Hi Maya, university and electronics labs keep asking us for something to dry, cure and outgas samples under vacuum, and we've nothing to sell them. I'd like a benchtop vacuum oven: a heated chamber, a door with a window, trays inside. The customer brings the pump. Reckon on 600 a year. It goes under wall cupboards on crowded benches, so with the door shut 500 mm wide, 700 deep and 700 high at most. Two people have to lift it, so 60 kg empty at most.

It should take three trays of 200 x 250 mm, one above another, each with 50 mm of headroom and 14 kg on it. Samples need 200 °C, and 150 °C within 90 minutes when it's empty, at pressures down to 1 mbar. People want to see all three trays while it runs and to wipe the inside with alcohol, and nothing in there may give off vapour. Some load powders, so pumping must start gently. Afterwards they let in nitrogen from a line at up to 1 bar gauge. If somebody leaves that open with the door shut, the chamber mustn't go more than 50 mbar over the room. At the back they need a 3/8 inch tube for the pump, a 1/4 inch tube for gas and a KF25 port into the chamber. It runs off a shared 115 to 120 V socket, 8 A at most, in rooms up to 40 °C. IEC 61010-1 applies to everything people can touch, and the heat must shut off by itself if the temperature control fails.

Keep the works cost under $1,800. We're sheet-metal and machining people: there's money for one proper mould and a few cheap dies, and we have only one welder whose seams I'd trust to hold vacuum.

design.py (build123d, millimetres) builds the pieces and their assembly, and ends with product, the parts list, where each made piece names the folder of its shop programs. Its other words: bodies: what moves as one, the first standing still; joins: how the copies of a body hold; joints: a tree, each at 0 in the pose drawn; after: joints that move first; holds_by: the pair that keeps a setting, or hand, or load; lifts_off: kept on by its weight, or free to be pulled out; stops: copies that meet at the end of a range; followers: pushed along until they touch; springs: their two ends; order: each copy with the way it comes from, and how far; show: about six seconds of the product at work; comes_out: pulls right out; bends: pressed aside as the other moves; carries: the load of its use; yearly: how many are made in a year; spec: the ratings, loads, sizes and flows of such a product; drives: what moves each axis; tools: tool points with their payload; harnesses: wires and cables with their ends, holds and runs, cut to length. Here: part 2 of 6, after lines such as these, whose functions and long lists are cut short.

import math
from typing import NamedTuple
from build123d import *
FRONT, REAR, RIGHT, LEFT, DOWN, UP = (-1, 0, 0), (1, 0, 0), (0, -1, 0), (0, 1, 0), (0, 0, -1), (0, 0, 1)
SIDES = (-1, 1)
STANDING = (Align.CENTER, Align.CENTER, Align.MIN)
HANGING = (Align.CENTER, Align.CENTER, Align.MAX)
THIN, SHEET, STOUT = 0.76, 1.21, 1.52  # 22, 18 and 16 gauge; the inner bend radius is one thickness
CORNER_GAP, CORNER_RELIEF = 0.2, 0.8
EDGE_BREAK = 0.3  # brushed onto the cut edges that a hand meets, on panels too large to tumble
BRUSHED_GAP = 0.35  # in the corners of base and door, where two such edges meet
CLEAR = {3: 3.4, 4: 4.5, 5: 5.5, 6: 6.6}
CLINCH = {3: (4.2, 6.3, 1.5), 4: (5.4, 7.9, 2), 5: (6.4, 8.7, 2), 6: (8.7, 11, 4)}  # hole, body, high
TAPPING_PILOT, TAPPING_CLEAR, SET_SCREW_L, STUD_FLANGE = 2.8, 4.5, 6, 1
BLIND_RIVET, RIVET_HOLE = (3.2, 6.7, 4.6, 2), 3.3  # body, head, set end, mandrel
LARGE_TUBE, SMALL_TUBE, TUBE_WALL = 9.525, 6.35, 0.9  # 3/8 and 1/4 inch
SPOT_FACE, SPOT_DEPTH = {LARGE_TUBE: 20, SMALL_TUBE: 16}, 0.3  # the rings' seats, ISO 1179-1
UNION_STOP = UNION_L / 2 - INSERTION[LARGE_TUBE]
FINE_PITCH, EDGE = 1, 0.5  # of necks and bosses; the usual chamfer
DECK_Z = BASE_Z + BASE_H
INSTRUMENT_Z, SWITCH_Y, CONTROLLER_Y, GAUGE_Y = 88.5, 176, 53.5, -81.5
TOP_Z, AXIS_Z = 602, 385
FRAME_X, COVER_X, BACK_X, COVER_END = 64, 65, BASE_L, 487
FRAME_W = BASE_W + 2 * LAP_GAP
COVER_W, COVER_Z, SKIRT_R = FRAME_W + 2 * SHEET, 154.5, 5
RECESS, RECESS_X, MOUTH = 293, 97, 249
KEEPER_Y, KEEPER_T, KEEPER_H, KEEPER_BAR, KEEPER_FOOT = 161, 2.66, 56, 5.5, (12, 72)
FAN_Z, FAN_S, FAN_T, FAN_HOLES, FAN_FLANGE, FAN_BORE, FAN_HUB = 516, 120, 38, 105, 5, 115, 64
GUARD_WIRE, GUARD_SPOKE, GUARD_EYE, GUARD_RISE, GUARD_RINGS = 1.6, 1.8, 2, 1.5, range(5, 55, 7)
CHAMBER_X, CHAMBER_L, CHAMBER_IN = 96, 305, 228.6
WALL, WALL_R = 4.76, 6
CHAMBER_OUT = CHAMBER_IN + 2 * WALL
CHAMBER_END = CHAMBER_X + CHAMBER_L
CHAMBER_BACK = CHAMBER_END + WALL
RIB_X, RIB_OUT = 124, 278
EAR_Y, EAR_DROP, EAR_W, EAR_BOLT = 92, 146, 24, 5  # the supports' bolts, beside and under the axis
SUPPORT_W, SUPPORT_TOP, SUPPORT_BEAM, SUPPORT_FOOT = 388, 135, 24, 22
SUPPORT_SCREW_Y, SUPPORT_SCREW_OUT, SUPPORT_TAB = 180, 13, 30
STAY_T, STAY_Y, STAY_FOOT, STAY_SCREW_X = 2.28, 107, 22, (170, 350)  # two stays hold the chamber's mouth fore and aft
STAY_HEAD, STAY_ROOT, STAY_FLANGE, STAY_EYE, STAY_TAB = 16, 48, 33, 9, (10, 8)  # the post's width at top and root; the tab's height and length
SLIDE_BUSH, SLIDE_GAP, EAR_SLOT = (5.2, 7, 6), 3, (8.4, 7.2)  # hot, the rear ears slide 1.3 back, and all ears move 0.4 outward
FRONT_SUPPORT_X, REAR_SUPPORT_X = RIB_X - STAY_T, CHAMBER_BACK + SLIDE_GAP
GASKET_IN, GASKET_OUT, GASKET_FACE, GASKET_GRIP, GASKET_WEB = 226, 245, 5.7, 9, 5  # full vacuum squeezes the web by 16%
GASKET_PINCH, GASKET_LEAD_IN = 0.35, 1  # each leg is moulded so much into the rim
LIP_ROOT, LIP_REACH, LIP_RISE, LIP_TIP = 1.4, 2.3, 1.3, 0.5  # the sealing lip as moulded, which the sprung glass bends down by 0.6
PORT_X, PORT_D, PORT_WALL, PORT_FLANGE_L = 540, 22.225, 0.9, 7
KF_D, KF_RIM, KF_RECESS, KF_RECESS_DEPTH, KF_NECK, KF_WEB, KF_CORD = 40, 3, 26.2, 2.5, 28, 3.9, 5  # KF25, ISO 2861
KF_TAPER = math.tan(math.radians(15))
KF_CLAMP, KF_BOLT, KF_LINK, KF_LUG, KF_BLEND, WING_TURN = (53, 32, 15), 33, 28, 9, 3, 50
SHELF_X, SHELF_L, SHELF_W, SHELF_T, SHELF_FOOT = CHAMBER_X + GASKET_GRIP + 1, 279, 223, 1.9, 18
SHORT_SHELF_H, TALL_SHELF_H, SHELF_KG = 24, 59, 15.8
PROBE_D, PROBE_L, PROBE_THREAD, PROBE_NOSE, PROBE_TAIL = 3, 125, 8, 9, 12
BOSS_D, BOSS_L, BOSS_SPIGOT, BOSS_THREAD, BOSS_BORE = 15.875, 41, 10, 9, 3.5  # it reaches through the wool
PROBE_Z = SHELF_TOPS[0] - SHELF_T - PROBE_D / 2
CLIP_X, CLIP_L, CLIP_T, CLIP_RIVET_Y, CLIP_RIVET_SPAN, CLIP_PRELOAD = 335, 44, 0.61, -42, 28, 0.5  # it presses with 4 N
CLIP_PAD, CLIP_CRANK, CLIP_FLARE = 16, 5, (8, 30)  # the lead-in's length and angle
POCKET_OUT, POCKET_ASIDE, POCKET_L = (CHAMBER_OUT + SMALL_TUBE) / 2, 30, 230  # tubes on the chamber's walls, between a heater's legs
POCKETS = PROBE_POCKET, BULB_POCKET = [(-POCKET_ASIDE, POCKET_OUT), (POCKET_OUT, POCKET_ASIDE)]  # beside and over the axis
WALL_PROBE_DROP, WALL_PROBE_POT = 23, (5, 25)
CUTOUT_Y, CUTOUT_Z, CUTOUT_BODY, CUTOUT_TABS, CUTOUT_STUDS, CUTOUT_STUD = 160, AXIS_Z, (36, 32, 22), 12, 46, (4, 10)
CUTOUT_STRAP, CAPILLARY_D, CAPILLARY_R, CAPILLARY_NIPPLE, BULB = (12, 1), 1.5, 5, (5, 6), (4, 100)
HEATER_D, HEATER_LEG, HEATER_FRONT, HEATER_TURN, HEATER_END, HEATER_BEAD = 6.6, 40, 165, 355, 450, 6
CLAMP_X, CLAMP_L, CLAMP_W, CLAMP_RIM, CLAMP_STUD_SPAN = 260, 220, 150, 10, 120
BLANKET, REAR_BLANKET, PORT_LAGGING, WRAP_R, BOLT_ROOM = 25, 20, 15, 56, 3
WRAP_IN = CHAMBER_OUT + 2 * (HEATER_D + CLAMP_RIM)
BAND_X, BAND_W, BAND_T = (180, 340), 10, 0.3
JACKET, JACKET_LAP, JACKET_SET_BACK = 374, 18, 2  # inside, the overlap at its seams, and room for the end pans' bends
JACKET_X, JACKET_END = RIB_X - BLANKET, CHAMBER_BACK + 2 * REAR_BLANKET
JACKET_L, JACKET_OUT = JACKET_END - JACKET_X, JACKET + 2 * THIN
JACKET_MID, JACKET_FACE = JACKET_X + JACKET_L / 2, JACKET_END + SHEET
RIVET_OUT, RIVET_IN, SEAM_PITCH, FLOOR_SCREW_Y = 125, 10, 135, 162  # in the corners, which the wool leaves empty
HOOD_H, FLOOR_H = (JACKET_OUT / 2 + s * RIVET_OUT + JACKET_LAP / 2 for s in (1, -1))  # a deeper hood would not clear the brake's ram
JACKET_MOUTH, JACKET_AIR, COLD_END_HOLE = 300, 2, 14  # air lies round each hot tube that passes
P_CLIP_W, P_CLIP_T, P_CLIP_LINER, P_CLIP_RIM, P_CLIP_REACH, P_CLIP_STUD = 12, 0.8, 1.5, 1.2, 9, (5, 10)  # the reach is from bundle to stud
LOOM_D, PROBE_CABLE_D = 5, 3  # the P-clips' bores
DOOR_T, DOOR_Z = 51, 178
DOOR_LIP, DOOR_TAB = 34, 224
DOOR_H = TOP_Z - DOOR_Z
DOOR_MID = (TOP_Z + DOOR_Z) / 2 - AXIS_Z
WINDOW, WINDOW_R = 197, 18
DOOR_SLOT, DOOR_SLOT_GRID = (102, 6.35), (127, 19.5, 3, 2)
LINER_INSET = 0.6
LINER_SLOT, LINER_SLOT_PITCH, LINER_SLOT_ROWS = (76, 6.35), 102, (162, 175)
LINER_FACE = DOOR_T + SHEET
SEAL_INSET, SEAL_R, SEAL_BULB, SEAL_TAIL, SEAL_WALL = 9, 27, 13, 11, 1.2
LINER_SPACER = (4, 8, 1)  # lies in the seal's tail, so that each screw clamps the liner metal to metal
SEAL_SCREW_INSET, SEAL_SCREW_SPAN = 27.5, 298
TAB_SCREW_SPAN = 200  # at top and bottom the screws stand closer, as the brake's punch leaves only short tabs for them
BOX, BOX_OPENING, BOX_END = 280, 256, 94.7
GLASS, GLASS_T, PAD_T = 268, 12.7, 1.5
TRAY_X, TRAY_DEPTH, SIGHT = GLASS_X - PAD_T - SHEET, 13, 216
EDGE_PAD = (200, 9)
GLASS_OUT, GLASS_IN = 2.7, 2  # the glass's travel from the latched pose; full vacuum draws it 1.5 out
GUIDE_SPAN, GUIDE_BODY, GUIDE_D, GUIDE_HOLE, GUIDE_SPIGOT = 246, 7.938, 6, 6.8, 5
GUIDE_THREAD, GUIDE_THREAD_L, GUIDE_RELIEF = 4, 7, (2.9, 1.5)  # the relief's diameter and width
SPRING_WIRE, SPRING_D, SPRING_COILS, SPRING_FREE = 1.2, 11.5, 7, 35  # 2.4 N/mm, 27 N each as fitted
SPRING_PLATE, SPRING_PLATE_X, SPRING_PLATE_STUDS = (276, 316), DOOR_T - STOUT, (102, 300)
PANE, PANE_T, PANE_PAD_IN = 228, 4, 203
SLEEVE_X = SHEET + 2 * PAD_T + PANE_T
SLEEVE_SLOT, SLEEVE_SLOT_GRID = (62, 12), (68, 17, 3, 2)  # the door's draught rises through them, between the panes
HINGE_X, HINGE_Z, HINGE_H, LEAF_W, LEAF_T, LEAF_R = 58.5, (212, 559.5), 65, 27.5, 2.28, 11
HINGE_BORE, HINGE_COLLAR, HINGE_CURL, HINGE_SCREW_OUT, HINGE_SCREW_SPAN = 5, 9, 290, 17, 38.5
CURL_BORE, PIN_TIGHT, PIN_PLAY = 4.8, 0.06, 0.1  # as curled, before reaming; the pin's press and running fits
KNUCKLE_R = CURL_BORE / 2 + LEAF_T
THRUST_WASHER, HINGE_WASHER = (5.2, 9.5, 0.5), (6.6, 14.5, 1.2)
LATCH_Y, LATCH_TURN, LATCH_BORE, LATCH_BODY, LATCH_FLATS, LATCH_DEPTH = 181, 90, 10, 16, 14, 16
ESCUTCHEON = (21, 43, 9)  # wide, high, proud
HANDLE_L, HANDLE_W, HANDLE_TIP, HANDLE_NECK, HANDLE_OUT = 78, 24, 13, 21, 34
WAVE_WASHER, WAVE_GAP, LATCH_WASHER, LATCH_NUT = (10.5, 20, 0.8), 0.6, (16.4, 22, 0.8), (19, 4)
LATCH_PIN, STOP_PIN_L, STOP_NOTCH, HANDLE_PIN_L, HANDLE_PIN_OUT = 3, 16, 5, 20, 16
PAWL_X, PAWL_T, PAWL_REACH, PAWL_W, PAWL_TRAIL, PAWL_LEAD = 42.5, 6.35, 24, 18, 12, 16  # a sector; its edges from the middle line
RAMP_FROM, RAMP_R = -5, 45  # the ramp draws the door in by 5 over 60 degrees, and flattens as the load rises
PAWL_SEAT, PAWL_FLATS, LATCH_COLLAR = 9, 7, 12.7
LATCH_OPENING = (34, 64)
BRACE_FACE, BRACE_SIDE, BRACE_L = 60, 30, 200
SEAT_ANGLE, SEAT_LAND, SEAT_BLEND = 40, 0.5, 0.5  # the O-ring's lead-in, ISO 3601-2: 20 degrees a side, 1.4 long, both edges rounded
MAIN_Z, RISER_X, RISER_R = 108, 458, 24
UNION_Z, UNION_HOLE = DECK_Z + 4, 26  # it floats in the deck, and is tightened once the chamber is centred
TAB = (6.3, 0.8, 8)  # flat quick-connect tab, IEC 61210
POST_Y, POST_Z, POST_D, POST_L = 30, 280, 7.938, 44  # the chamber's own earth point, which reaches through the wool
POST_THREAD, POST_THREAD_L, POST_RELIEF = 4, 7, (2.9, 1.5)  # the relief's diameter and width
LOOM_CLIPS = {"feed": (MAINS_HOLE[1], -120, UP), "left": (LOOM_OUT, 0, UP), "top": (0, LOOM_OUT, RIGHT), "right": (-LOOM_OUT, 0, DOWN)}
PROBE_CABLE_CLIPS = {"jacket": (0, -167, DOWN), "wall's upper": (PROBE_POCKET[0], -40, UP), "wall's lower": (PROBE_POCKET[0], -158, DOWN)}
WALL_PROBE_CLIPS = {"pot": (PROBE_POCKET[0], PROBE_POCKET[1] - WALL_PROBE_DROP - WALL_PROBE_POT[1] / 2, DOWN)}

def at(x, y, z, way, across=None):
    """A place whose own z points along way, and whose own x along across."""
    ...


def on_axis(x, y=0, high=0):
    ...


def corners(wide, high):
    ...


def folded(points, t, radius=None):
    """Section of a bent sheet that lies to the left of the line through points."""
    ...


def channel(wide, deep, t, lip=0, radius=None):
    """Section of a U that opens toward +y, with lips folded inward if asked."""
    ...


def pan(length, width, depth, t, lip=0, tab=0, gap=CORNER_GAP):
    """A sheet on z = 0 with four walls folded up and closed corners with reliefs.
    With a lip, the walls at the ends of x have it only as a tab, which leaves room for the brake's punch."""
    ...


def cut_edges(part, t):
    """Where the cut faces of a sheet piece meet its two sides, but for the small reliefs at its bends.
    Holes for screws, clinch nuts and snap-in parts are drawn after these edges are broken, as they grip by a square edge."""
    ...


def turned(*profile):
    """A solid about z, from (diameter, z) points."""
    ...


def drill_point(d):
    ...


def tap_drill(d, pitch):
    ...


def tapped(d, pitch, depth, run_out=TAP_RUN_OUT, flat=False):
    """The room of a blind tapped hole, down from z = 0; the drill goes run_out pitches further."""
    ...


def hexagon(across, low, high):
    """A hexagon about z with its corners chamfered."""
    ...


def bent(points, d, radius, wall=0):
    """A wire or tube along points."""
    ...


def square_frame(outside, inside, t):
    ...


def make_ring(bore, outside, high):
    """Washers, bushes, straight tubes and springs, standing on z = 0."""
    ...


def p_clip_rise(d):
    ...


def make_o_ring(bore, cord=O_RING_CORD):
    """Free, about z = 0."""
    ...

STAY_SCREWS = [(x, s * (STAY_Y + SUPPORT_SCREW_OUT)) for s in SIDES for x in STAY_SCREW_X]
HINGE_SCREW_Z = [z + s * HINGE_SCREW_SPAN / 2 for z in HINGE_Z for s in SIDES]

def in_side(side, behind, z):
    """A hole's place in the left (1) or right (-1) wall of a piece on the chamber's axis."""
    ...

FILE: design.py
def make_fan_guard():
    """Wire rings on four cranked spokes with eyes, standing on z = 0."""
    eye, low = FAN_HOLES / math.sqrt(2), GUARD_EYE / 2
    half = [(GUARD_RINGS[-1] + 5, 0, low + GUARD_RISE), (eye - 9, 0, low), (eye - 3.3, 0, low)]
    with BuildPart() as part:
        with BuildSketch(Plane.XZ), Locations([Pos(r, low + GUARD_RISE + 0.7 * GUARD_WIRE) * Rot(0, 0, -90) for r in GUARD_RINGS]):
            Circle(GUARD_WIRE / 2)
        revolve(axis=Axis.Z)
        with PolarLocations(0, 4, 45):
            add(bent([(GUARD_RINGS[0] - 2, 0, low + GUARD_RISE), *half], GUARD_SPOKE, 3))
        with GridLocations(FAN_HOLES, FAN_HOLES, 2, 2):
            add(make_ring(CLEAR[4], 8.5, GUARD_EYE))
    return part.part


# ======== Chamber
EARS = [(s * EAR_Y, -EAR_DROP) for s in SIDES]
STAY_TAB_Z = DECK_Z + SUPPORT_BEAM - STAY_TAB[0]


def make_chamber_half(stock=0):
    """The lower half; the upper is the same piece turned over. The seams run along the middle of the side walls.
    The rim (z = 0) is the gasket's seat: its stock is ground off after welding."""
    with BuildPart() as part:
        with BuildSketch(Plane.XY.offset(-stock)), Locations((0, -CHAMBER_OUT / 2)):
            add(channel(CHAMBER_OUT, CHAMBER_OUT / 2, WALL, radius=WALL_R))
        extrude(amount=CHAMBER_L + stock)
    return part.part


def eared(size, more=0):
    """Outline of the back wall or the rib, with the two ears that the supports bolt to."""
    with BuildSketch() as sketch:
        RectangleRounded(size + more, size + more, WALL_R + WALL)
        with Locations([(u, v + EAR_W) for u, v in EARS]):
            SlotCenterToCenter(2 * EAR_W, EAR_W + more, rotation=90)
    return sketch.sketch


def make_back_wall():
    with BuildPart() as part:
        extrude(eared(CHAMBER_OUT), WALL)
        Hole(PORT_D / 2 + 0.1)
        with Locations((GAUGE_Y, 0)):
            Hole(LARGE_TUBE / 2 + 0.1)
        with Locations((0, PROBE_Z - AXIS_Z)):
            Hole(BOSS_SPIGOT / 2 + 0.1)
        with Locations(EARS):
            Hole(EAR_BOLT / 2)  # tapped
    return part.part


RIB_WAY = Vector(0, 1, 1).normalized()  # across the rib's two mitres


def rib_angle(keep):
    """The rib braces the chamber's open end. Its two angles are clamped to the walls as these come from welding, and their mitres take up the scatter."""
    with BuildPart() as part:
        with BuildSketch():
            add(eared(RIB_OUT))
            RectangleRounded(CHAMBER_OUT, CHAMBER_OUT, WALL_R + WALL, mode=Mode.SUBTRACT)
            split(bisect_by=Plane((0, 0, 0), z_dir=(RIB_WAY.Y, RIB_WAY.Z, 0)), keep=keep)
        extrude(amount=WALL)
    return part.part


def make_rib():
    with BuildPart() as part:
        add(rib_angle(Keep.BOTTOM))
        with Locations(EARS):
            Hole(EAR_BOLT / 2)  # tapped
    return part.part


def make_upper_rib():
    return rib_angle(Keep.TOP)


def make_support():
    """A low beam across the deck with two narrow legs, which pass little heat; its foot points to +z, and two tabs for the jacket to -z."""
    low, floor = DECK_Z - AXIS_Z, -JACKET_OUT / 2
    with BuildPart() as part:
        extrude(Plane.YZ * folded([(low, SUPPORT_FOOT), (low, 0), (low + SUPPORT_BEAM, 0)], STOUT), SUPPORT_W / 2, both=True)
        with BuildSketch(*[Plane.YZ.offset(s * FLOOR_SCREW_Y) for s in SIDES]):
            add(folded([(low + SUPPORT_BEAM, 0), (floor - STOUT, 0), (floor - STOUT, -SUPPORT_FOOT)], STOUT))
        extrude(amount=SUPPORT_TAB / 2, both=True)
        with BuildSketch() as legs:
            with Locations([(u, low + SUPPORT_BEAM) for u, _ in EARS]):
                Trapezoid(2 * EAR_W, -SUPPORT_TOP - low - SUPPORT_BEAM, 78, align=(Align.CENTER, Align.MIN))
            fillet(legs.vertices().group_by(Axis.Y)[-1], 4)
        extrude(amount=STOUT)
        with BuildSketch():
            with Locations(EARS), Locations((0, (EAR_SLOT[1] - SLIDE_BUSH[1]) / 2)):
                SlotOverall(*EAR_SLOT)
            with Locations((0, STAY_TAB_Z - AXIS_Z)), GridLocations(2 * STAY_Y + STAY_T, 0, 2, 1):
                Rectangle(STAY_T + 1.5, STAY_TAB[0] + 0.6)
        extrude(amount=STOUT, mode=Mode.SUBTRACT)
        with Locations([at(s * SUPPORT_SCREW_Y, low, SUPPORT_SCREW_OUT, RIGHT) for s in SIDES]):
            Hole(CLINCH[5][0] / 2)
        with Locations([at(s * FLOOR_SCREW_Y, floor, -SUPPORT_SCREW_OUT, RIGHT) for s in SIDES]):
            Hole(CLINCH[4][0] / 2)
    return part.part


def make_left_stay():
    """A rail on the deck with a post, whose flange lies between the front leg and the rib's ear; its tab in the rear support keeps it from tipping.
    Its origin is the base's."""
    top, rail, sole = AXIS_Z - RIB_OUT / 2 - 1, DECK_Z + SUPPORT_BEAM, DECK_Z + 2 * STAY_T
    front, (tab, reach), out = RIB_X + 2 * STAY_T, STAY_TAB, STAY_Y + STAY_T
    start, stop = RIB_X + STAY_HEAD, REAR_SUPPORT_X - reach / 2
    with BuildPart() as part:
        with BuildSketch(Plane.XZ.offset(-out)) as web:
            Polygon((start, sole), (stop, sole), (stop, rail), (RIB_X + STAY_ROOT, rail), (start, top), (front, top), (front, top - STAY_FLANGE),
                    (start, sole + 3 * STAY_T), align=None)
            fillet(web.vertices().sort_by_distance((RIB_X + STAY_ROOT, rail, 0))[0], 8)
            with Locations((REAR_SUPPORT_X, STAY_TAB_Z)):
                Rectangle(reach, tab)
            chamfer(web.vertices().group_by(Axis.X)[-1], 1.5)
        extrude(amount=STAY_T)
        extrude(Plane.YZ.offset(start) * folded([(STAY_Y, sole + 1), (STAY_Y, DECK_Z), (STAY_Y + STAY_FOOT, DECK_Z)], STAY_T), stop - start, REAR)
        extrude(Plane.XY.offset(top) * folded([(front, out), (FRONT_SUPPORT_X, out), (FRONT_SUPPORT_X, EAR_Y)], STAY_T), STAY_FLANGE, DOWN)
        with BuildSketch(Plane.YZ.offset(FRONT_SUPPORT_X)), Locations((EAR_Y, top - STAY_FLANGE)):
            RectangleRounded(2 * STAY_EYE, AXIS_Z - EAR_DROP + STAY_EYE - top + STAY_FLANGE, 2.5, align=(Align.CENTER, Align.MIN))
        extrude(amount=STAY_T)
        with Locations(at(RIB_X, EAR_Y, AXIS_Z - EAR_DROP, REAR)):
            Hole(CLEAR[6] / 2)
        with Locations([(x, y, DECK_Z) for x, y in STAY_SCREWS if y > 0]):
            Hole(CLINCH[5][0] / 2)
    return part.part


def make_right_stay():
    with BuildPart() as part:
        add(make_left_stay())
        mirror(about=Plane.XZ, mode=Mode.REPLACE)
    return part.part


PORT_SOCKET = 3  # the tube's depth in the flange
PORT_TUBE_L = PORT_X - PORT_FLANGE_L + PORT_SOCKET - CHAMBER_END
KF_BACK = KF_RIM + KF_TAPER * (KF_D - KF_NECK) / 2


def make_port_tube():
    return make_ring(PORT_D - 2 * PORT_WALL, PORT_D, PORT_TUBE_L)


def make_port_flange():
    """KF25 socket-weld flange; its sealing face lies on z = 0."""
    bore, socket, floor = round(PORT_D - 2 * PORT_WALL, 1), round(PORT_D + 0.1, 1), PORT_SOCKET - PORT_FLANGE_L
    return turned((socket, -PORT_FLANGE_L), (KF_NECK, -PORT_FLANGE_L), (KF_NECK, -KF_BACK), (KF_D, -KF_RIM), (KF_D, 0), (KF_RECESS, 0),
                  (KF_RECESS, -KF_RECESS_DEPTH), (bore, -KF_RECESS_DEPTH), (bore, floor), (socket, floor))


def make_port_blank():
    return turned((0, KF_RECESS_DEPTH), (KF_RECESS, KF_RECESS_DEPTH), (KF_RECESS, 0), (KF_D, 0), (KF_D, KF_RIM), (KF_NECK, KF_BACK),
                  (KF_NECK, KF_BACK + 0.5), (0, KF_BACK + 0.5))


def make_centering_ring():
    with BuildPart() as part:
        Cylinder(13, 8)
        Cylinder(KF_NECK / 2, KF_WEB)
        Hole(12)
    return part.part


def make_centering_seal():
    """The flanges squeeze it to the ring's web."""
    return make_o_ring(KF_NECK, KF_CORD)


def make_port_clamp_half():
    """The jaw at +y, with its fork at -x and its slotted lug at +x."""
    outside, bore, wide = KF_CLAMP
    root, mouth = (KF_WEB / 2 + KF_RIM + KF_TAPER * (KF_D - d) / 2 for d in (KF_D + 2, bore))
    with BuildPart() as part:
        Cylinder(outside / 2, wide)
        with Locations((KF_BOLT - 5, 0), (6 - KF_LINK, 0)):
            Box(21, 2 * KF_LUG, wide)
        fillet(part.edges().filter_by(Axis.Z).group_by(Axis.X)[0], 4)
        fillet(part.edges().filter_by(Axis.Z).filter_by(lambda edge: edge.center().X > 0), KF_BLEND)
        with Locations((-KF_LINK, 0)):
            Box(9, outside, 3, mode=Mode.SUBTRACT)
        with Locations((KF_BOLT + 2, 0)):
            Box(9.4, outside, 5.4, mode=Mode.SUBTRACT)
        add(turned((0, -wide), (bore, -wide), (bore, -mouth), (KF_D + 2, -root), (KF_D + 2, root), (bore, mouth), (bore, wide), (0, wide)), mode=Mode.SUBTRACT)
        split(bisect_by=Plane((0, 1, 0), z_dir=LEFT))
    return part.part


def make_port_clamp_link():
    with BuildPart() as part:  # without its two pins
        with BuildSketch(), Locations((-KF_LINK + 1, 0)):
            SlotOverall(2 * KF_LUG - 2, 7, rotation=90)
        extrude(amount=1.5, both=True)
    return part.part


def make_port_clamp_bolt():
    """Swing bolt and wing nut, along z."""
    with BuildPart() as part:
        add(turned((0, -KF_LUG - 2.5), (9, -KF_LUG - 2.5), (9, -KF_LUG), (5, -KF_LUG), (5, KF_LUG), (11, KF_LUG), (9, KF_LUG + 8), (5, KF_LUG + 8),
                   (5, KF_LUG + 16), (0, KF_LUG + 16)))
        with BuildSketch(Plane.XZ):
            for s in SIDES:
                with Locations((s * 6.5, KF_LUG + 8)):
                    SlotOverall(11, 6, rotation=s * 55)
        extrude(amount=1.25, both=True)
    return part.part


def make_probe_boss():
    """Welded from inside the chamber; the probe's copper ring seals on its end, outside the jacket, where a spanner reaches."""
    with BuildPart() as part:
        Cylinder(BOSS_D / 2, BOSS_L, align=STANDING)
        chamfer(part.edges().group_by(Axis.Z)[-1], EDGE)
        Cylinder(BOSS_SPIGOT / 2, WALL, align=HANGING)
        with Locations((0, 0, BOSS_L)):
            add(tapped(PROBE_THREAD, FINE_PITCH, BOSS_THREAD), mode=Mode.SUBTRACT)
        Hole(BOSS_BORE / 2)
    return part.part


def make_probe():
    """Its shoulder seats on z = 0; its round tip pushes the shelf's clip down."""
    with BuildPart() as part:
        add(turned((0, -PROBE_L), (PROBE_D, -PROBE_L), (PROBE_D, -PROBE_NOSE), (PROBE_THREAD, -PROBE_NOSE), (PROBE_THREAD, 0),
                   (6, 0), (6, PROBE_TAIL), (0, PROBE_TAIL)))
        fillet(part.edges().group_by(Axis.Z)[0], 0.48 * PROBE_D)
        add(hexagon(12, 0, 5))
    return part.part


def make_earth_post():
    """Welded on the back wall (z = 0), which it does not pierce. Its shoulder takes the earth lug outside the jacket, at about 120 C."""
    neck, relief = POST_RELIEF
    with BuildPart() as part:
        Cylinder(POST_D / 2, POST_L, align=STANDING)
        Cylinder(POST_THREAD / 2, POST_L + POST_THREAD_L, align=STANDING)
        chamfer(part.edges().group_by(Axis.Z)[-1], EDGE)
        with Locations((0, 0, POST_L)):
            add(make_ring(neck, POST_D, relief), mode=Mode.SUBTRACT)
    return part.part


def make_sensor_pocket():
    return tube(SMALL_TUBE, POCKET_L)


def make_wall_probe():
    """Its tip lies at the middle of the heated roof; its origin is where it turns down along the jacket's back."""
    d, length = WALL_PROBE_POT
    with BuildPart() as part:
        add(bent([(CLAMP_X - JACKET_FACE - p_clip_rise(d), 0, 0), (0, 0, 0), (0, 0, -WALL_PROBE_DROP)], PROBE_D, 2 * PROBE_D))
        with Locations((0, 0, -WALL_PROBE_DROP)):
            Cylinder(d / 2, length, align=HANGING)
    return part.part


def make_riser():
    """From the back wall's inner face to the rear and down; it ends above the supports' feet."""
    out = RISER_X - CHAMBER_END
    return bent([(0, 0, 0), (0, 0, out), (0, UNION_Z + UNION_STOP - AXIS_Z, out)], LARGE_TUBE, RISER_R, TUBE_WALL)


def make_gasket():
    """Straddles the rim, which lies on z = 0. Its lip leans outward, so that the room's air presses it on the glass.
    The inner leg tapers down to the wall, and so leads the shelves out."""
    a, b, d = GASKET_IN / 2, CHAMBER_IN / 2, GASKET_OUT / 2
    face, tip = -GASKET_WEB, -GASKET_WEB - LIP_RISE
    with BuildSketch() as rim:
        RectangleRounded(CHAMBER_IN, CHAMBER_IN, WALL_R)
    with BuildPart() as part:
        with BuildSketch(Plane.XY.offset(face)):
            RectangleRounded(2 * d, 2 * d, 4)
            RectangleRounded(2 * a, 2 * a, WALL_R - b + a, mode=Mode.SUBTRACT)
        extrude(amount=GASKET_GRIP - face)
        with BuildSketch():
            RectangleRounded(CHAMBER_OUT - 2 * GASKET_PINCH, CHAMBER_OUT - 2 * GASKET_PINCH, WALL_R + WALL - GASKET_PINCH)
            RectangleRounded(CHAMBER_IN + 2 * GASKET_PINCH, CHAMBER_IN + 2 * GASKET_PINCH, WALL_R + GASKET_PINCH, mode=Mode.SUBTRACT)
        extrude(amount=GASKET_GRIP, mode=Mode.SUBTRACT)
        outer_leg, web = part.faces().group_by(Axis.Z)[-1].sort_by(SortBy.AREA)[-1], part.faces().sort_by(Axis.Z)[0]
        chamfer(outer_leg.inner_wires()[0].edges() + web.inner_wires()[0].edges(), GASKET_LEAD_IN)
        for z, half in ((0, a), (GASKET_GRIP, b)):
            with BuildSketch(Plane.XY.offset(z)):
                RectangleRounded(2 * half, 2 * half, WALL_R - b + half)
        loft(ruled=True, mode=Mode.SUBTRACT)
        with BuildSketch(Plane.XZ):
            Polygon((b, face), (b + LIP_REACH, tip), (b + LIP_REACH, tip + LIP_TIP), (b + LIP_ROOT, face), align=None)
        sweep(path=rim.wire())
    return part.part


def shelf(high):
    """Its top lies on y = 0; it stands on sides whose feet are folded inward."""
    with BuildPart() as part:
        with BuildSketch():
            add(channel(SHELF_W, high, SHELF_T, SHELF_FOOT), rotation=180)
        extrude(amount=SHELF_L)
    return part.part


def make_tall_shelf():
    return shelf(TALL_SHELF_H)


def make_short_shelf():
    with BuildPart() as part:
        add(shelf(SHORT_SHELF_H))
        with Locations([at(CLIP_RIVET_Y, 0, CLIP_X - SHELF_X + s * CLIP_RIVET_SPAN / 2, LEFT) for s in SIDES]):
            Hole(1.55)
    return part.part


def make_probe_clip():
    """A cranked leaf under the short shelf (y = 0), which presses the probe against it; its flared rear edge gathers the probe's tip."""
    low, half, (flare, angle) = CLIP_PRELOAD - PROBE_D, CLIP_PAD / 2, CLIP_FLARE
    knee = Vector(low, CLIP_L / 2 + 1)
    with BuildPart() as part:
        extrude(folded([(half, low), (-half, low), (-half - CLIP_CRANK, 0), (CLIP_RIVET_Y - 7, 0)], CLIP_T), CLIP_L / 2, both=True)
        extrude(Plane.YZ * folded([(low, CLIP_L / 2), knee, knee + Vector(0, flare).rotate(Axis.Z, angle)], CLIP_T), half - 1, both=True)
        with Locations([at(CLIP_RIVET_Y, 0, s * CLIP_RIVET_SPAN / 2, LEFT) for s in SIDES]):
            Hole(1.55)
    return part.part


def make_heater():
    """A sheathed element of four legs on a wall (z = 0); x = 0 is where its cold ends leave the insulation."""
    front, turn, r, z = HEATER_FRONT - HEATER_END, HEATER_TURN - HEATER_END, HEATER_LEG / 2, HEATER_D / 2
    with BuildPart() as part:
        with BuildLine(Plane.XY.offset(z)) as path:
            for s in SIDES:
                Line((0, 3 * s * r), (front, 3 * s * r))
                ThreePointArc((front, 3 * s * r), (front - r, 2 * s * r), (front, s * r))
                Line((front, s * r), (turn, s * r))
            ThreePointArc((turn, -r), (turn + r, 0), (turn, r))
        with BuildSketch(Plane((0, -3 * r, z), z_dir=FRONT)):
            Circle(HEATER_D / 2)
        sweep(path=path.wire())
    return part.part


def make_heater_bead():
    """Seals a cold end, and keeps its tab off the sheath."""
    with BuildPart() as part:
        Cylinder(HEATER_D / 2, HEATER_BEAD, align=STANDING)
        fillet(part.edges().group_by(Axis.Z)[-1], 0.8)
    return part.part


def make_heater_tab():
    with BuildPart() as part:
        Box(*TAB, align=STANDING)
        chamfer(part.edges().filter_by(Axis.Y).group_by(Axis.Z)[-1], 1)
    return part.part


def make_heater_clamp():
    with BuildPart() as part:
        extrude(Plane.YZ * channel(CLAMP_W, CLAMP_RIM, SHEET), CLAMP_L / 2, both=True)
        with GridLocations(CLAMP_STUD_SPAN, 2 * HEATER_LEG, 2, 2):
            Hole(3)
    return part.part


CAPILLARY_ROOT = at(-CUTOUT_BODY[0] / 3, CUTOUT_BODY[1] / 2, CUTOUT_BODY[2] / 2, LEFT)


def make_cutout():
    """The switch of a capillary limiter, with its reset button on top and two tabs at -x."""
    wide, _, deep = CUTOUT_BODY
    with BuildPart() as part, Locations((0, 0, CUTOUT_STRAP[1])):
        Box(*CUTOUT_BODY, align=STANDING)
        fillet(part.edges().filter_by(Axis.Z), 3)
        add(turned((0, deep), (10, deep), (10, deep + 3), (5, deep + 3), (5, deep + 7), (0, deep + 7)))
        with Locations(at(-wide / 2, 0, deep / 2, FRONT, UP)), GridLocations(0, CUTOUT_TABS, 1, 2):
            Box(*TAB, align=STANDING)
        with Locations(Pos(0, 0, -CUTOUT_STRAP[1]) * CAPILLARY_ROOT):
            Hole(CAPILLARY_NIPPLE[0] / 2, CAPILLARY_NIPPLE[1])
    return part.part


def make_cutout_strap():
    wide, thick = CUTOUT_STRAP
    with BuildPart() as part:
        with BuildSketch():
            SlotCenterToCenter(CUTOUT_STUDS, wide, rotation=90)
        extrude(amount=thick)
        with GridLocations(0, CUTOUT_STUDS, 1, 2):
            Hole(CLEAR[4] / 2)
    return part.part


def make_cutout_capillary():
    """The capillary, led into its pocket, and the bulb at the middle of the heated wall."""
    (start, top, out), (d, length) = CAPILLARY_ROOT.position, BULB
    u, v, middle = BULB_POCKET[0] - CUTOUT_Y, AXIS_Z + BULB_POCKET[1] - CUTOUT_Z, CLAMP_X - JACKET_FACE
    with BuildPart() as part:
        add(bent([(start, top, out), (start, v, out), (u, v, out), (u, v, middle)], CAPILLARY_D, CAPILLARY_R))
        with Locations(CAPILLARY_ROOT):
            Cylinder(CAPILLARY_NIPPLE[0] / 2, CAPILLARY_NIPPLE[1], align=HANGING)
        with Locations((u, v, middle)):
            Cylinder(d / 2, length)
    return part.part


def wrap_outline(out):
    """The line that lies out from the heater clamps' rims."""
    with BuildSketch() as sketch:
        RectangleRounded(WRAP_IN + 2 * out, WRAP_IN + 2 * out, WRAP_R + out)
    return sketch.sketch


def wrap(layer, start, stop, turns):
    """A strip of blanket laid half way round the chamber, and slit where it meets the stays when turned so."""
    with BuildPart() as part:
        with BuildSketch():
            add(wrap_outline((layer + 1) * BLANKET))
            add(wrap_outline(layer * BLANKET), mode=Mode.SUBTRACT)
        extrude(amount=stop - start)
        with Locations([Rot(0, 0, -turn) for turn in turns]), GridLocations(2 * STAY_Y + STAY_T, 0, 2, 1):
            Box(3 * STAY_T, JACKET, RIB_X + STAY_ROOT - start, align=(Align.CENTER, Align.MAX, Align.MIN), mode=Mode.SUBTRACT)
        split(bisect_by=Plane((0, 0, 0), z_dir=LEFT))
    return part.part


INNER_TURNS, OUTER_TURNS = (0, 180), (90, -90)


def make_inner_blanket():
    return wrap(0, RIB_X + WALL + BOLT_ROOM, CHAMBER_END - BOLT_ROOM, INNER_TURNS)


def make_outer_blanket():
    return wrap(1, RIB_X, CHAMBER_BACK, OUTER_TURNS)


def blanket_end():
    """Outline of the front and rear blankets, snug in the jacket and notched for a support."""
    with BuildSketch() as sketch:
        add(wrap_outline((JACKET - WRAP_IN) / 2))
        with Locations([(u, 3 - SUPPORT_TOP) for u, _ in EARS]):
            RectangleRounded(2 * EAR_W + 2, SUPPORT_TOP, 4, align=(Align.CENTER, Align.MAX), mode=Mode.SUBTRACT)
    return sketch.sketch


def make_front_blanket():
    """The collar between recess and rib."""
    with BuildPart() as part:
        with BuildSketch():
            add(blanket_end())
            RectangleRounded(MOUTH, MOUTH, 4, mode=Mode.SUBTRACT)
        extrude(amount=BLANKET)
    return part.part


def make_rear_blanket():
    with BuildPart() as part:
        with BuildSketch():
            add(blanket_end())
            with Locations((GAUGE_Y, -SUPPORT_TOP / 2)):  # slit, to pass the riser
                SlotCenterToCenter(SUPPORT_TOP, LARGE_TUBE + 1, rotation=90, mode=Mode.SUBTRACT)
        extrude(amount=REAR_BLANKET)
        Hole(PORT_D / 2 + PORT_LAGGING)
        with Locations(POCKETS):
            Hole(SMALL_TUBE / 2 + 0.5)
        with Locations((0, PROBE_Z - AXIS_Z)):
            Hole(BOSS_D / 2 + 0.5)
        with Locations((POST_Y, POST_Z - AXIS_Z)):
            Hole(POST_D / 2 + 2)  # clears the post's weld
        with PolarLocations((CHAMBER_OUT + HEATER_D) / 2, 4), GridLocations(0, 3 * HEATER_LEG, 1, 2):
            Hole(HEATER_D / 2 + 2)
    return part.part


def make_port_lagging():
    """One of two half shells that fill the hole by which the rear blankets pass the port's flange."""
    with BuildPart() as part:
        add(make_ring(PORT_D, PORT_D + 2 * PORT_LAGGING, 2 * REAR_BLANKET))
        split(bisect_by=Plane((0, 0, 0), z_dir=LEFT))
    return part.part


def make_band():
    with BuildPart() as part:
        with BuildSketch():
            add(wrap_outline(2 * BLANKET + BAND_T))
            add(wrap_outline(2 * BLANKET), mode=Mode.SUBTRACT)
        extrude(amount=BAND_W / 2, both=True)
    return part.part


# ======== Jacket
FLOOR_SCREWS = [(x, s * FLOOR_SCREW_Y) for x in (FRONT_SUPPORT_X + SUPPORT_SCREW_OUT, REAR_SUPPORT_X - SUPPORT_SCREW_OUT) for s in SIDES]
SEAM_RIVETS = [at(s * JACKET_OUT / 2, -RIVET_OUT, k * SEAM_PITCH, (s, 0, 0)) for s in SIDES for k in (-1, 0, 1)]


def rim_rivets(z):
    """The places of an end pan's rivets on the hood: two each in its right side, top and left side."""
    return [Rot(0, 0, turn) * at(JACKET_OUT / 2, s * RIVET_OUT, z, REAR) for turn in (180, 90, 0) for s in SIDES]


def make_jacket_floor():
    """Lies on the supports' tabs and ties them together; their legs and the stays pass it without touching. Its middle is z = 0."""
    with BuildPart() as part:
        with BuildSketch(), Locations((0, -JACKET_OUT / 2)):
            add(channel(JACKET, FLOOR_H, THIN))
        extrude(amount=JACKET_L / 2 - JACKET_SET_BACK, both=True)
        with BuildSketch(Plane.XZ), Locations((0, -JACKET_MID)):
            for x, thick in ((FRONT_SUPPORT_X - STOUT, STOUT + STAY_T), (REAR_SUPPORT_X, STOUT)):
                with Locations([(u, x + thick / 2) for u, _ in EARS]):
                    SlotCenterToCenter(2 * EAR_W, thick + 2 * JACKET_AIR)
            with Locations((0, RIB_X + STAY_ROOT / 2)), GridLocations(2 * STAY_Y + STAY_T, 0, 2, 1):
                SlotCenterToCenter(STAY_ROOT, STAY_T + 2 * JACKET_AIR, rotation=90)
            with Locations([(y, x) for x, y in FLOOR_SCREWS]):  # wide, for the chamber's length as welded
                Circle(CLEAR[5] / 2)
        extrude(amount=JACKET, mode=Mode.SUBTRACT)
        with BuildSketch(Plane.YZ), Locations((FLOOR_H - JACKET_OUT / 2, 0)), GridLocations(0, JACKET_L, 1, 2):  # clear of the end pans' rivets
            RectangleRounded(2 * JACKET_LAP, 2 * JACKET_LAP, 3)
        extrude(amount=JACKET, both=True, mode=Mode.SUBTRACT)
        with Locations(SEAM_RIVETS):
            Hole(RIVET_HOLE / 2, 3 * THIN)
    return part.part

def make_jacket_hood():
    """Top and sides; its middle is z = 0."""
    with BuildPart() as part:
        with BuildSketch(), Locations((0, JACKET_OUT / 2)):
            add(channel(JACKET_OUT, HOOD_H, THIN), rotation=180)
        extrude(amount=JACKET_L / 2 - JACKET_SET_BACK, both=True)
        with Locations(SEAM_RIVETS + [place for s in SIDES for place in rim_rivets(s * (JACKET_L / 2 - RIVET_IN))]):
            Hole(RIVET_HOLE / 2, 2 * THIN)
    return part.part


def jacket_pan(t, way):
    """Laps over hood and floor; its inner face lies on z = 0, and its walls point that way."""
    with BuildPart() as part:
        with Locations(at(0, 0, -way[2] * t, way, REAR)):
            add(pan(JACKET_OUT + 2 * t, JACKET_OUT + 2 * t, JACKET_LAP + t, t))
        with Locations(rim_rivets(way[2] * RIVET_IN)):
            Hole(RIVET_HOLE / 2, 2 * t)
    return part.part


def make_jacket_front():
    with BuildPart() as part:
        add(jacket_pan(THIN, UP))
        with BuildSketch():  # clears the cabinet's recess
            RectangleRounded(JACKET_MOUTH, JACKET_MOUTH, 3)
        extrude(amount=-THIN, mode=Mode.SUBTRACT)
    return part.part


def p_clips(clips):
    """Their places on the jacket's back, in the product's frame."""
    return [at(JACKET_FACE, y, AXIS_Z + high, REAR, Vector(along).cross(Vector(REAR))) for y, high, along in clips.values()]


P_CLIP_STUDS = [place * Pos(d / 2 + P_CLIP_REACH, 0)
                for clips, d in ((LOOM_CLIPS | WALL_PROBE_CLIPS, LOOM_D), (PROBE_CABLE_CLIPS, PROBE_CABLE_D)) for place in p_clips(clips)]


def make_jacket_back():
    """Carries the cutout. The heaters' terminals and the earth post stand out of it, and both probes and the cutout's bulb draw out through it."""
    with BuildPart() as part:
        add(jacket_pan(SHEET, DOWN))
        Hole(KF_D / 2 + JACKET_AIR)
        with BuildSketch(), Locations((GAUGE_Y, -JACKET / 2)):  # open downward, to pass the riser
            SlotCenterToCenter(JACKET, LARGE_TUBE + 2 * JACKET_AIR, rotation=90)
        extrude(amount=JACKET_LAP, both=True, mode=Mode.SUBTRACT)
        with Locations((CUTOUT_Y, CUTOUT_Z - AXIS_Z)), GridLocations(0, CUTOUT_STUDS, 1, 2):
            Hole(CUTOUT_STUD[0] / 2)
        with Locations(POCKETS):
            Hole(SMALL_TUBE / 2 + JACKET_AIR)
        with Locations((0, PROBE_Z - AXIS_Z)):
            Hole(BOSS_D / 2 + JACKET_AIR)
        with Locations((POST_Y, POST_Z - AXIS_Z)):
            Hole(POST_D / 2 + JACKET_AIR)
        with PolarLocations((CHAMBER_OUT + HEATER_D) / 2, 4), GridLocations(0, 3 * HEATER_LEG, 1, 2):
            Hole(COLD_END_HOLE / 2)
        with Locations([on_axis(JACKET_END).inverse() * place for place in P_CLIP_STUDS]):
            Hole(P_CLIP_STUD[0] / 2)
    return part.part


# ======== Door
SEAL_SCREWS = [(u, v + DOOR_MID) for u, v in corners(COVER_W - 2 * SEAL_SCREW_INSET, SEAL_SCREW_SPAN) + corners(TAB_SCREW_SPAN, DOOR_H - 2 * SEAL_SCREW_INSET)]
GUIDES = corners(GUIDE_SPAN, GUIDE_SPAN)
GUIDE_END = SPRING_PLATE_X - GLASS_OUT  # where the stop washer seats
GUIDE_STOP, GUIDE_SEAT = TRAY_X - DOOR_T - GLASS_IN, TRAY_X - GUIDE_END  # the pin's shoulders, from the tray


def door_outline(inset):
    """The door's outline drawn in by inset, with the corners of the bulb seal."""
    with BuildSketch() as sketch, Locations((0, DOOR_MID)):
        RectangleRounded(COVER_W - 2 * inset, DOOR_H - 2 * inset, SEAL_R + SEAL_INSET - inset)
    return sketch.sketch


def two_flats(d, across):
    with BuildSketch() as sketch:
        Circle(d / 2)
        Rectangle(across, d + 1, mode=Mode.INTERSECT)
    return sketch.sketch


def make_door_pan(brushed=True):
    with BuildPart() as part:
        with Locations((0, DOOR_MID)):
            add(pan(DOOR_H, COVER_W, DOOR_T, SHEET, DOOR_LIP, DOOR_TAB, BRUSHED_GAP), rotation=(0, 0, 90))
        with BuildSketch():
            RectangleRounded(WINDOW, WINDOW, WINDOW_R)
        extrude(amount=SHEET, mode=Mode.SUBTRACT)
        with BuildSketch(Plane.XZ), Locations((0, DOOR_T / 2)), GridLocations(*DOOR_SLOT_GRID):
            SlotOverall(*DOOR_SLOT)
        extrude(amount=DOOR_H, both=True, mode=Mode.SUBTRACT)
        if brushed:
            chamfer(cut_edges(part, SHEET), EDGE_BREAK)
        with BuildSketch(), Locations((LATCH_Y, 0)):
            add(two_flats(LATCH_BODY + 0.4, LATCH_FLATS + 0.4))
        extrude(amount=SHEET, mode=Mode.SUBTRACT)
        with Locations([in_side(-1, HINGE_X - HINGE_SCREW_OUT, z) for z in HINGE_SCREW_Z]):
            Hole(CLINCH[6][0] / 2, 2 * SHEET)
        with BuildSketch(Plane.XY.offset(DOOR_T)):
            with Locations(SEAL_SCREWS):
                Circle(TAPPING_PILOT / 2)
            with Locations((LATCH_Y, 0)):  # the pawl goes in through this notch
                Circle(PAWL_W / 2 + 2)
        extrude(amount=-SHEET, mode=Mode.SUBTRACT)
    return part.part


def make_latch_brace():
    """An angle in the door's edge, which leads the latch's pull from the thin face into the side wall; it runs along z, and the latch's axis is y."""
    wall = FRAME_W / 2 - LATCH_Y
    with BuildPart() as part:
        extrude(folded([(wall - BRACE_FACE, 0), (wall, 0), (wall, BRACE_SIDE)], STOUT), BRACE_L / 2, both=True)
        with Locations(at(0, 0, 0, LEFT)):
            Hole(LATCH_BODY / 2 + 0.75)
    return part.part


def make_door_liner(brushed=True):
    with BuildPart() as part:
        with BuildSketch():
            with Locations((0, DOOR_MID)):
                RectangleRounded(COVER_W - 2 * LINER_INSET, DOOR_H - 2 * LINER_INSET, 2)
            for row in LINER_SLOT_ROWS:
                with Locations((0, row)), GridLocations(LINER_SLOT_PITCH, 0, 3, 1):
                    SlotOverall(*LINER_SLOT, mode=Mode.SUBTRACT)
                with Locations((0, LINER_SLOT_PITCH)), GridLocations(2 * row, 0, 2, 1):
                    SlotOverall(*LINER_SLOT, rotation=90, mode=Mode.SUBTRACT)
            with Locations((KEEPER_Y, 0)):
                RectangleRounded(*LATCH_OPENING, 2, mode=Mode.SUBTRACT)
        extrude(amount=SHEET)
        if brushed:
            chamfer(cut_edges(part, SHEET), EDGE_BREAK)
        with BuildSketch():  # the glass box is welded on this edge
            RectangleRounded(BOX - 2 * SHEET, BOX - 2 * SHEET, 1)
        extrude(amount=SHEET, mode=Mode.SUBTRACT)
        with Locations(SEAL_SCREWS):
            Hole(TAPPING_CLEAR / 2)
    return part.part


def make_door_seal():
    """A hollow bulb with a flat tail, joined to a frame; the cabinet squeezes the bulb by 16%, and the retainer the tail by 17%."""
    high, edge = FRAME_X - LINER_FACE, COVER_W / 2 - SEAL_INSET  # the bulb keeps its squeezed height when the door is open
    with BuildPart() as part:
        with BuildSketch(Plane.XZ), Locations((edge - SEAL_BULB / 2, 0)):
            Rectangle(SEAL_BULB / 2 + SEAL_TAIL, SEAL_WALL, align=(Align.MAX, Align.MIN))
            with Locations((0, high / 2)):
                SlotOverall(SEAL_BULB, high)
                SlotOverall(SEAL_BULB - 2 * SEAL_WALL, high - 2 * SEAL_WALL, mode=Mode.SUBTRACT)
        sweep(path=door_outline(SEAL_INSET).wire())
        with Locations(SEAL_SCREWS):
            Hole(LINER_SPACER[1] / 2)
        with Locations(at(0, DOOR_Z - AXIS_Z + SEAL_INSET, high / 2, RIGHT)):  # lets the bulb breathe
            Hole(1, 3)
    return part.part


def make_seal_retainer():
    with BuildPart() as part:
        with BuildSketch():
            add(door_outline(SEAL_INSET + SEAL_BULB))
            add(door_outline(SEAL_INSET + SEAL_BULB + SEAL_TAIL), mode=Mode.SUBTRACT)
        extrude(amount=THIN)
        with Locations(SEAL_SCREWS):
            Hole(TAPPING_CLEAR / 2)
    return part.part


def make_glass_box():
    """Shrouds the glass; its lip lies on z = 0 and its walls are welded to the liner."""
    with BuildPart() as part:
        add(pan(BOX, BOX, BOX_END - LINER_FACE, SHEET))
        with BuildSketch():
            RectangleRounded(BOX_OPENING, BOX_OPENING, 1)
        extrude(amount=SHEET, mode=Mode.SUBTRACT)
    return part.part


def make_spring_plate():
    with BuildPart() as part:
        with BuildSketch():
            RectangleRounded(*SPRING_PLATE, 6)
            RectangleRounded(SIGHT, SIGHT, SHEET, mode=Mode.SUBTRACT)
        extrude(amount=STOUT)
        with Locations(GUIDES):  # loose, for the welded pins' scatter, and so that the glass can tilt onto the gasket
            Hole(GUIDE_HOLE / 2)
        with Locations(corners(*SPRING_PLATE_STUDS)):
            Hole(3.5)
    return part.part


def make_window_sleeve():
    """Half of the tunnel between the panes: a plain side, and the slotted top or floor."""
    half, end, deep = SIGHT / 2 + SHEET, SIGHT / 2, SPRING_PLATE_X - SLEEVE_X
    with BuildPart() as part:
        extrude(folded([(half, CORNER_GAP - end), (half, half), (-half, half)], SHEET), deep, UP)
        with BuildSketch(Plane.XZ.offset(-half)), Locations((0, deep / 2)), GridLocations(*SLEEVE_SLOT_GRID):
            SlotOverall(*SLEEVE_SLOT)
        extrude(amount=SHEET, mode=Mode.SUBTRACT)
    return part.part


def glass(size, thick):
    with BuildPart() as part:
        with BuildSketch():
            RectangleRounded(size, size, 5)
        extrude(amount=thick)
        chamfer(part.edges().filter_by(Plane.XY), 0.5)
    return part.part


def make_door_glass():
    return glass(GLASS, GLASS_T)


def make_outer_pane():
    return glass(PANE, PANE_T)


def make_pane_pad():
    return square_frame(PANE, PANE_PAD_IN, PAD_T)


def make_glass_pad():
    return square_frame(GLASS, SIGHT + 12, PAD_T)


def make_edge_pad():
    with BuildPart() as part:
        Box(*EDGE_PAD, PAD_T, align=STANDING)
    return part.part


def make_glass_tray():
    size = GLASS + 2 * PAD_T + 2 * SHEET
    with BuildPart() as part:
        add(pan(size, size, TRAY_DEPTH, SHEET))
        with BuildSketch():
            RectangleRounded(SIGHT + 8, SIGHT + 8, 3)
        extrude(amount=SHEET, mode=Mode.SUBTRACT)
        with Locations(GUIDES):
            Hole(GUIDE_SPIGOT / 2 + 0.05)
    return part.part


def make_guide_pin():
    """Plug-welded in the tray (z = 0); its first shoulder stops the glass going in, the lock nut going out."""
    neck, relief = GUIDE_RELIEF
    with BuildPart() as part:
        Cylinder(GUIDE_SPIGOT / 2, SHEET, align=HANGING)
        Cylinder(GUIDE_BODY / 2, GUIDE_STOP, align=STANDING)
        Cylinder(GUIDE_D / 2, GUIDE_SEAT, align=STANDING)
        Cylinder(GUIDE_THREAD / 2, GUIDE_SEAT + GUIDE_THREAD_L, align=STANDING)
        chamfer(part.edges().group_by(Axis.Z)[-1], EDGE)
        with Locations((0, 0, GUIDE_SEAT)):
            add(make_ring(neck, GUIDE_D, relief), mode=Mode.SUBTRACT)
    return part.part


def make_glass_spring():
    return make_ring(SPRING_D - 2 * SPRING_WIRE, SPRING_D, TRAY_X - DOOR_T)


def make_hinge_leaf(reamed=True):
    """The cabinet's leaf about the pin (z), its knuckle below; turned over, it is the door's."""
    gap = THRUST_WASHER[2]
    with BuildPart() as part:
        with BuildSketch(Plane.XZ.offset(-KNUCKLE_R)) as plate:
            Polygon((0, -HINGE_H / 2), (LEAF_W, -HINGE_H / 2), (LEAF_W, HINGE_H / 2), (KNUCKLE_R + 0.3, HINGE_H / 2),
                    (KNUCKLE_R + 0.3, -gap), (0, -gap), align=None)
            fillet(plate.vertices().group_by(Axis.X)[-1], LEAF_R)
            with Locations((HINGE_SCREW_OUT, 0)), GridLocations(0, HINGE_SCREW_SPAN, 1, 2):
                Circle(3.5, mode=Mode.SUBTRACT)
        extrude(amount=LEAF_T)
        with BuildSketch(Plane.YZ), Locations((CURL_BORE / 2, -HINGE_H / 2)):
            Rectangle(LEAF_T, HINGE_H / 2 - gap, align=Align.MIN)
        revolve(axis=Axis.Z, revolution_arc=HINGE_CURL)
        if reamed:
            Hole(HINGE_BORE / 2)  # H7
    return part.part


def make_hinge_pin():
    """Pressed up to its collar into the lower knuckle, whose open curl springs round it; the door's knuckle runs on its upper half."""
    tight, free, end, seat = HINGE_BORE + PIN_TIGHT, HINGE_BORE - PIN_PLAY, HINGE_H / 2, -THRUST_WASHER[2]
    return turned((0, -end), (tight - 0.8, -end), (tight, 1 - end), (tight, seat), (HINGE_COLLAR, seat), (HINGE_COLLAR, 0), (free, 0),
                  (free, end - 1), (free - 1, end), (0, end))


def make_latch_housing():
    """Escutcheon and M16 x 1 body in one; the door's face is z = 0. Two notches in its end limit the stop pin."""
    wide, high, proud = ESCUTCHEON
    with BuildPart() as part:
        Cylinder(high / 2, proud, align=HANGING)
        chamfer(part.edges().group_by(Axis.Z)[0], 1.5)
        Cylinder(LATCH_BODY / 2, LATCH_DEPTH, align=STANDING)
        chamfer(part.edges().group_by(Axis.Z)[-1], 0.7)
        with Locations((0, 0, LATCH_DEPTH)):
            CounterSinkHole(LATCH_BORE / 2, LATCH_BORE / 2 + EDGE, counter_sink_angle=90)  # H7
        for across, length, align in ((wide, proud, HANGING), (LATCH_FLATS, LATCH_DEPTH, STANDING)):
            with GridLocations(across + high, 0, 2, 1):
                Box(high, high, length, align=align, mode=Mode.SUBTRACT)
        with BuildSketch(Plane.XY.offset(LATCH_DEPTH)), PolarLocations(0, 2, 90), Locations((-LATCH_PIN / 2, -LATCH_PIN / 2)):
            Rectangle(LATCH_BODY, LATCH_BODY, align=Align.MIN)
        extrude(amount=-STOP_NOTCH, mode=Mode.SUBTRACT)
    return part.part


STOP_PIN_X = LATCH_DEPTH - 3
SHAFT_TIP = HANDLE_PIN_OUT + 7


def make_latch_shaft():
    journal = LATCH_BORE - 0.08
    with BuildPart() as part:
        add(turned((0, -SHAFT_TIP), (journal - 1.5, -SHAFT_TIP), (journal, 1 - SHAFT_TIP), (journal, LATCH_DEPTH), (LATCH_COLLAR, LATCH_DEPTH),
                   (LATCH_COLLAR, PAWL_X), (0, PAWL_X)))
        extrude(Plane.XY.offset(PAWL_X) * two_flats(PAWL_SEAT, PAWL_FLATS), PAWL_T, UP)
        with Locations(at(0, 0, STOP_PIN_X, LEFT), at(0, 0, -HANDLE_PIN_OUT, LEFT)):
            Hole(LATCH_PIN / 2)
    return part.part


def make_pawl(ramped=True):
    """Points to -x when latched; the curved, greased ramp toward its leading edge (+y) draws the door shut."""
    with BuildPart() as part:
        with BuildSketch() as outline:
            Circle(PAWL_REACH)
            Polygon((0, -PAWL_W / 2), (0, PAWL_W / 2), (-PAWL_REACH / 2, PAWL_LEAD), (-2 * PAWL_REACH, PAWL_LEAD),
                    (-2 * PAWL_REACH, -PAWL_TRAIL), (-PAWL_REACH / 2, -PAWL_TRAIL), align=None, mode=Mode.INTERSECT)
            fillet(outline.vertices().filter_by(lambda corner: corner.X < -1 and abs(corner.Y) > 1), 3)
            Circle(PAWL_W / 2)
            add(two_flats(PAWL_SEAT + 0.2, PAWL_FLATS + 0.2), mode=Mode.SUBTRACT)
        extrude(amount=PAWL_T)
        if ramped:
            with BuildSketch(Plane.YZ.offset(-PAWL_W / 2)), Locations((RAMP_FROM, RAMP_R)):
                Rectangle(PAWL_REACH, RAMP_R, align=(Align.MIN, Align.MAX))
                Circle(RAMP_R, mode=Mode.SUBTRACT)
            extrude(amount=-PAWL_REACH, mode=Mode.SUBTRACT)
    return part.part


def make_handle():
    """A crowned T-grip on a round neck; z points out of the door's face."""
    hub, under, tip = ESCUTCHEON[2] + WAVE_GAP, HANDLE_OUT - 9, HANDLE_L / 2
    with BuildPart() as part:
        with BuildSketch(Plane.XY.offset(under)) as outline:
            with BuildLine():
                for s in SIDES:
                    ThreePointArc((s * HANDLE_TIP / 2, -tip), (s * HANDLE_W / 2, 0), (s * HANDLE_TIP / 2, tip))
                    Line((-HANDLE_TIP / 2, s * tip), (HANDLE_TIP / 2, s * tip))
            make_face()
            fillet(outline.vertices(), 3)
        extrude(amount=HANDLE_OUT)
        with BuildSketch(Plane.YZ):
            with BuildLine():
                ThreePointArc((-tip - 1, HANDLE_OUT - 3.5), (0, HANDLE_OUT), (tip + 1, HANDLE_OUT - 3.5))
                Polyline((tip + 1, HANDLE_OUT - 3.5), (tip + 1, 0), (-tip - 1, 0), (-tip - 1, HANDLE_OUT - 3.5))
            make_face()
        extrude(amount=HANDLE_W, both=True, mode=Mode.INTERSECT)
        fillet(part.edges().filter_by(Axis.Z, reverse=True), 1.5)
        with Locations((0, 0, hub)):
            Cylinder(HANDLE_NECK / 2, under - hub + 3, align=STANDING)
        Cylinder(LATCH_BORE / 2, SHAFT_TIP + 0.5, align=STANDING, mode=Mode.SUBTRACT)
        with Locations(at(0, 0, HANDLE_PIN_OUT, LEFT)):
            Hole(LATCH_PIN / 2)
    return part.part


# ======== Valves and lines
def seat_cone(v, d):
    """The point (d, z) of the cone that leads the stem's O-ring into the seat's bore, and then stops the stem."""
    return d, v.seat_at + (d / 2 - v.seat / 2 - SEAT_LAND) / math.tan(math.radians(SEAT_ANGLE / 2))


def seat_section(v):
    """Half of the room under the stem's thread: the seat's bore, its rounded lead-in, and the tap drill's point."""
    core, mouth = tap_drill(v.thread, v.pitch), v.seat + 2 * SEAT_LAND
    lead_in = [(d / 2, z) for d, z in (seat_cone(v, v.seat), seat_cone(v, mouth))]
    with BuildSketch(Plane.XZ) as section:
        Polygon((0, v.end), (v.seat / 2, v.end), *lead_in, (core / 2, v.seat_at + drill_point(core - mouth)),
                (core / 2, v.thread_end), (0, v.thread_end), align=None)
        fillet([section.vertices().sort_by_distance(corner)[0] for corner in lead_in], SEAT_BLEND)
    return section.sketch


def body_ports(v):
    """The port under the seat leads to the rear stub, the one at -x to the chamber."""
    return [at(0, 0, v.end, DOWN), at(SPOT_DEPTH - v.bar[0] / 2, 0, v.side_port, FRONT)]
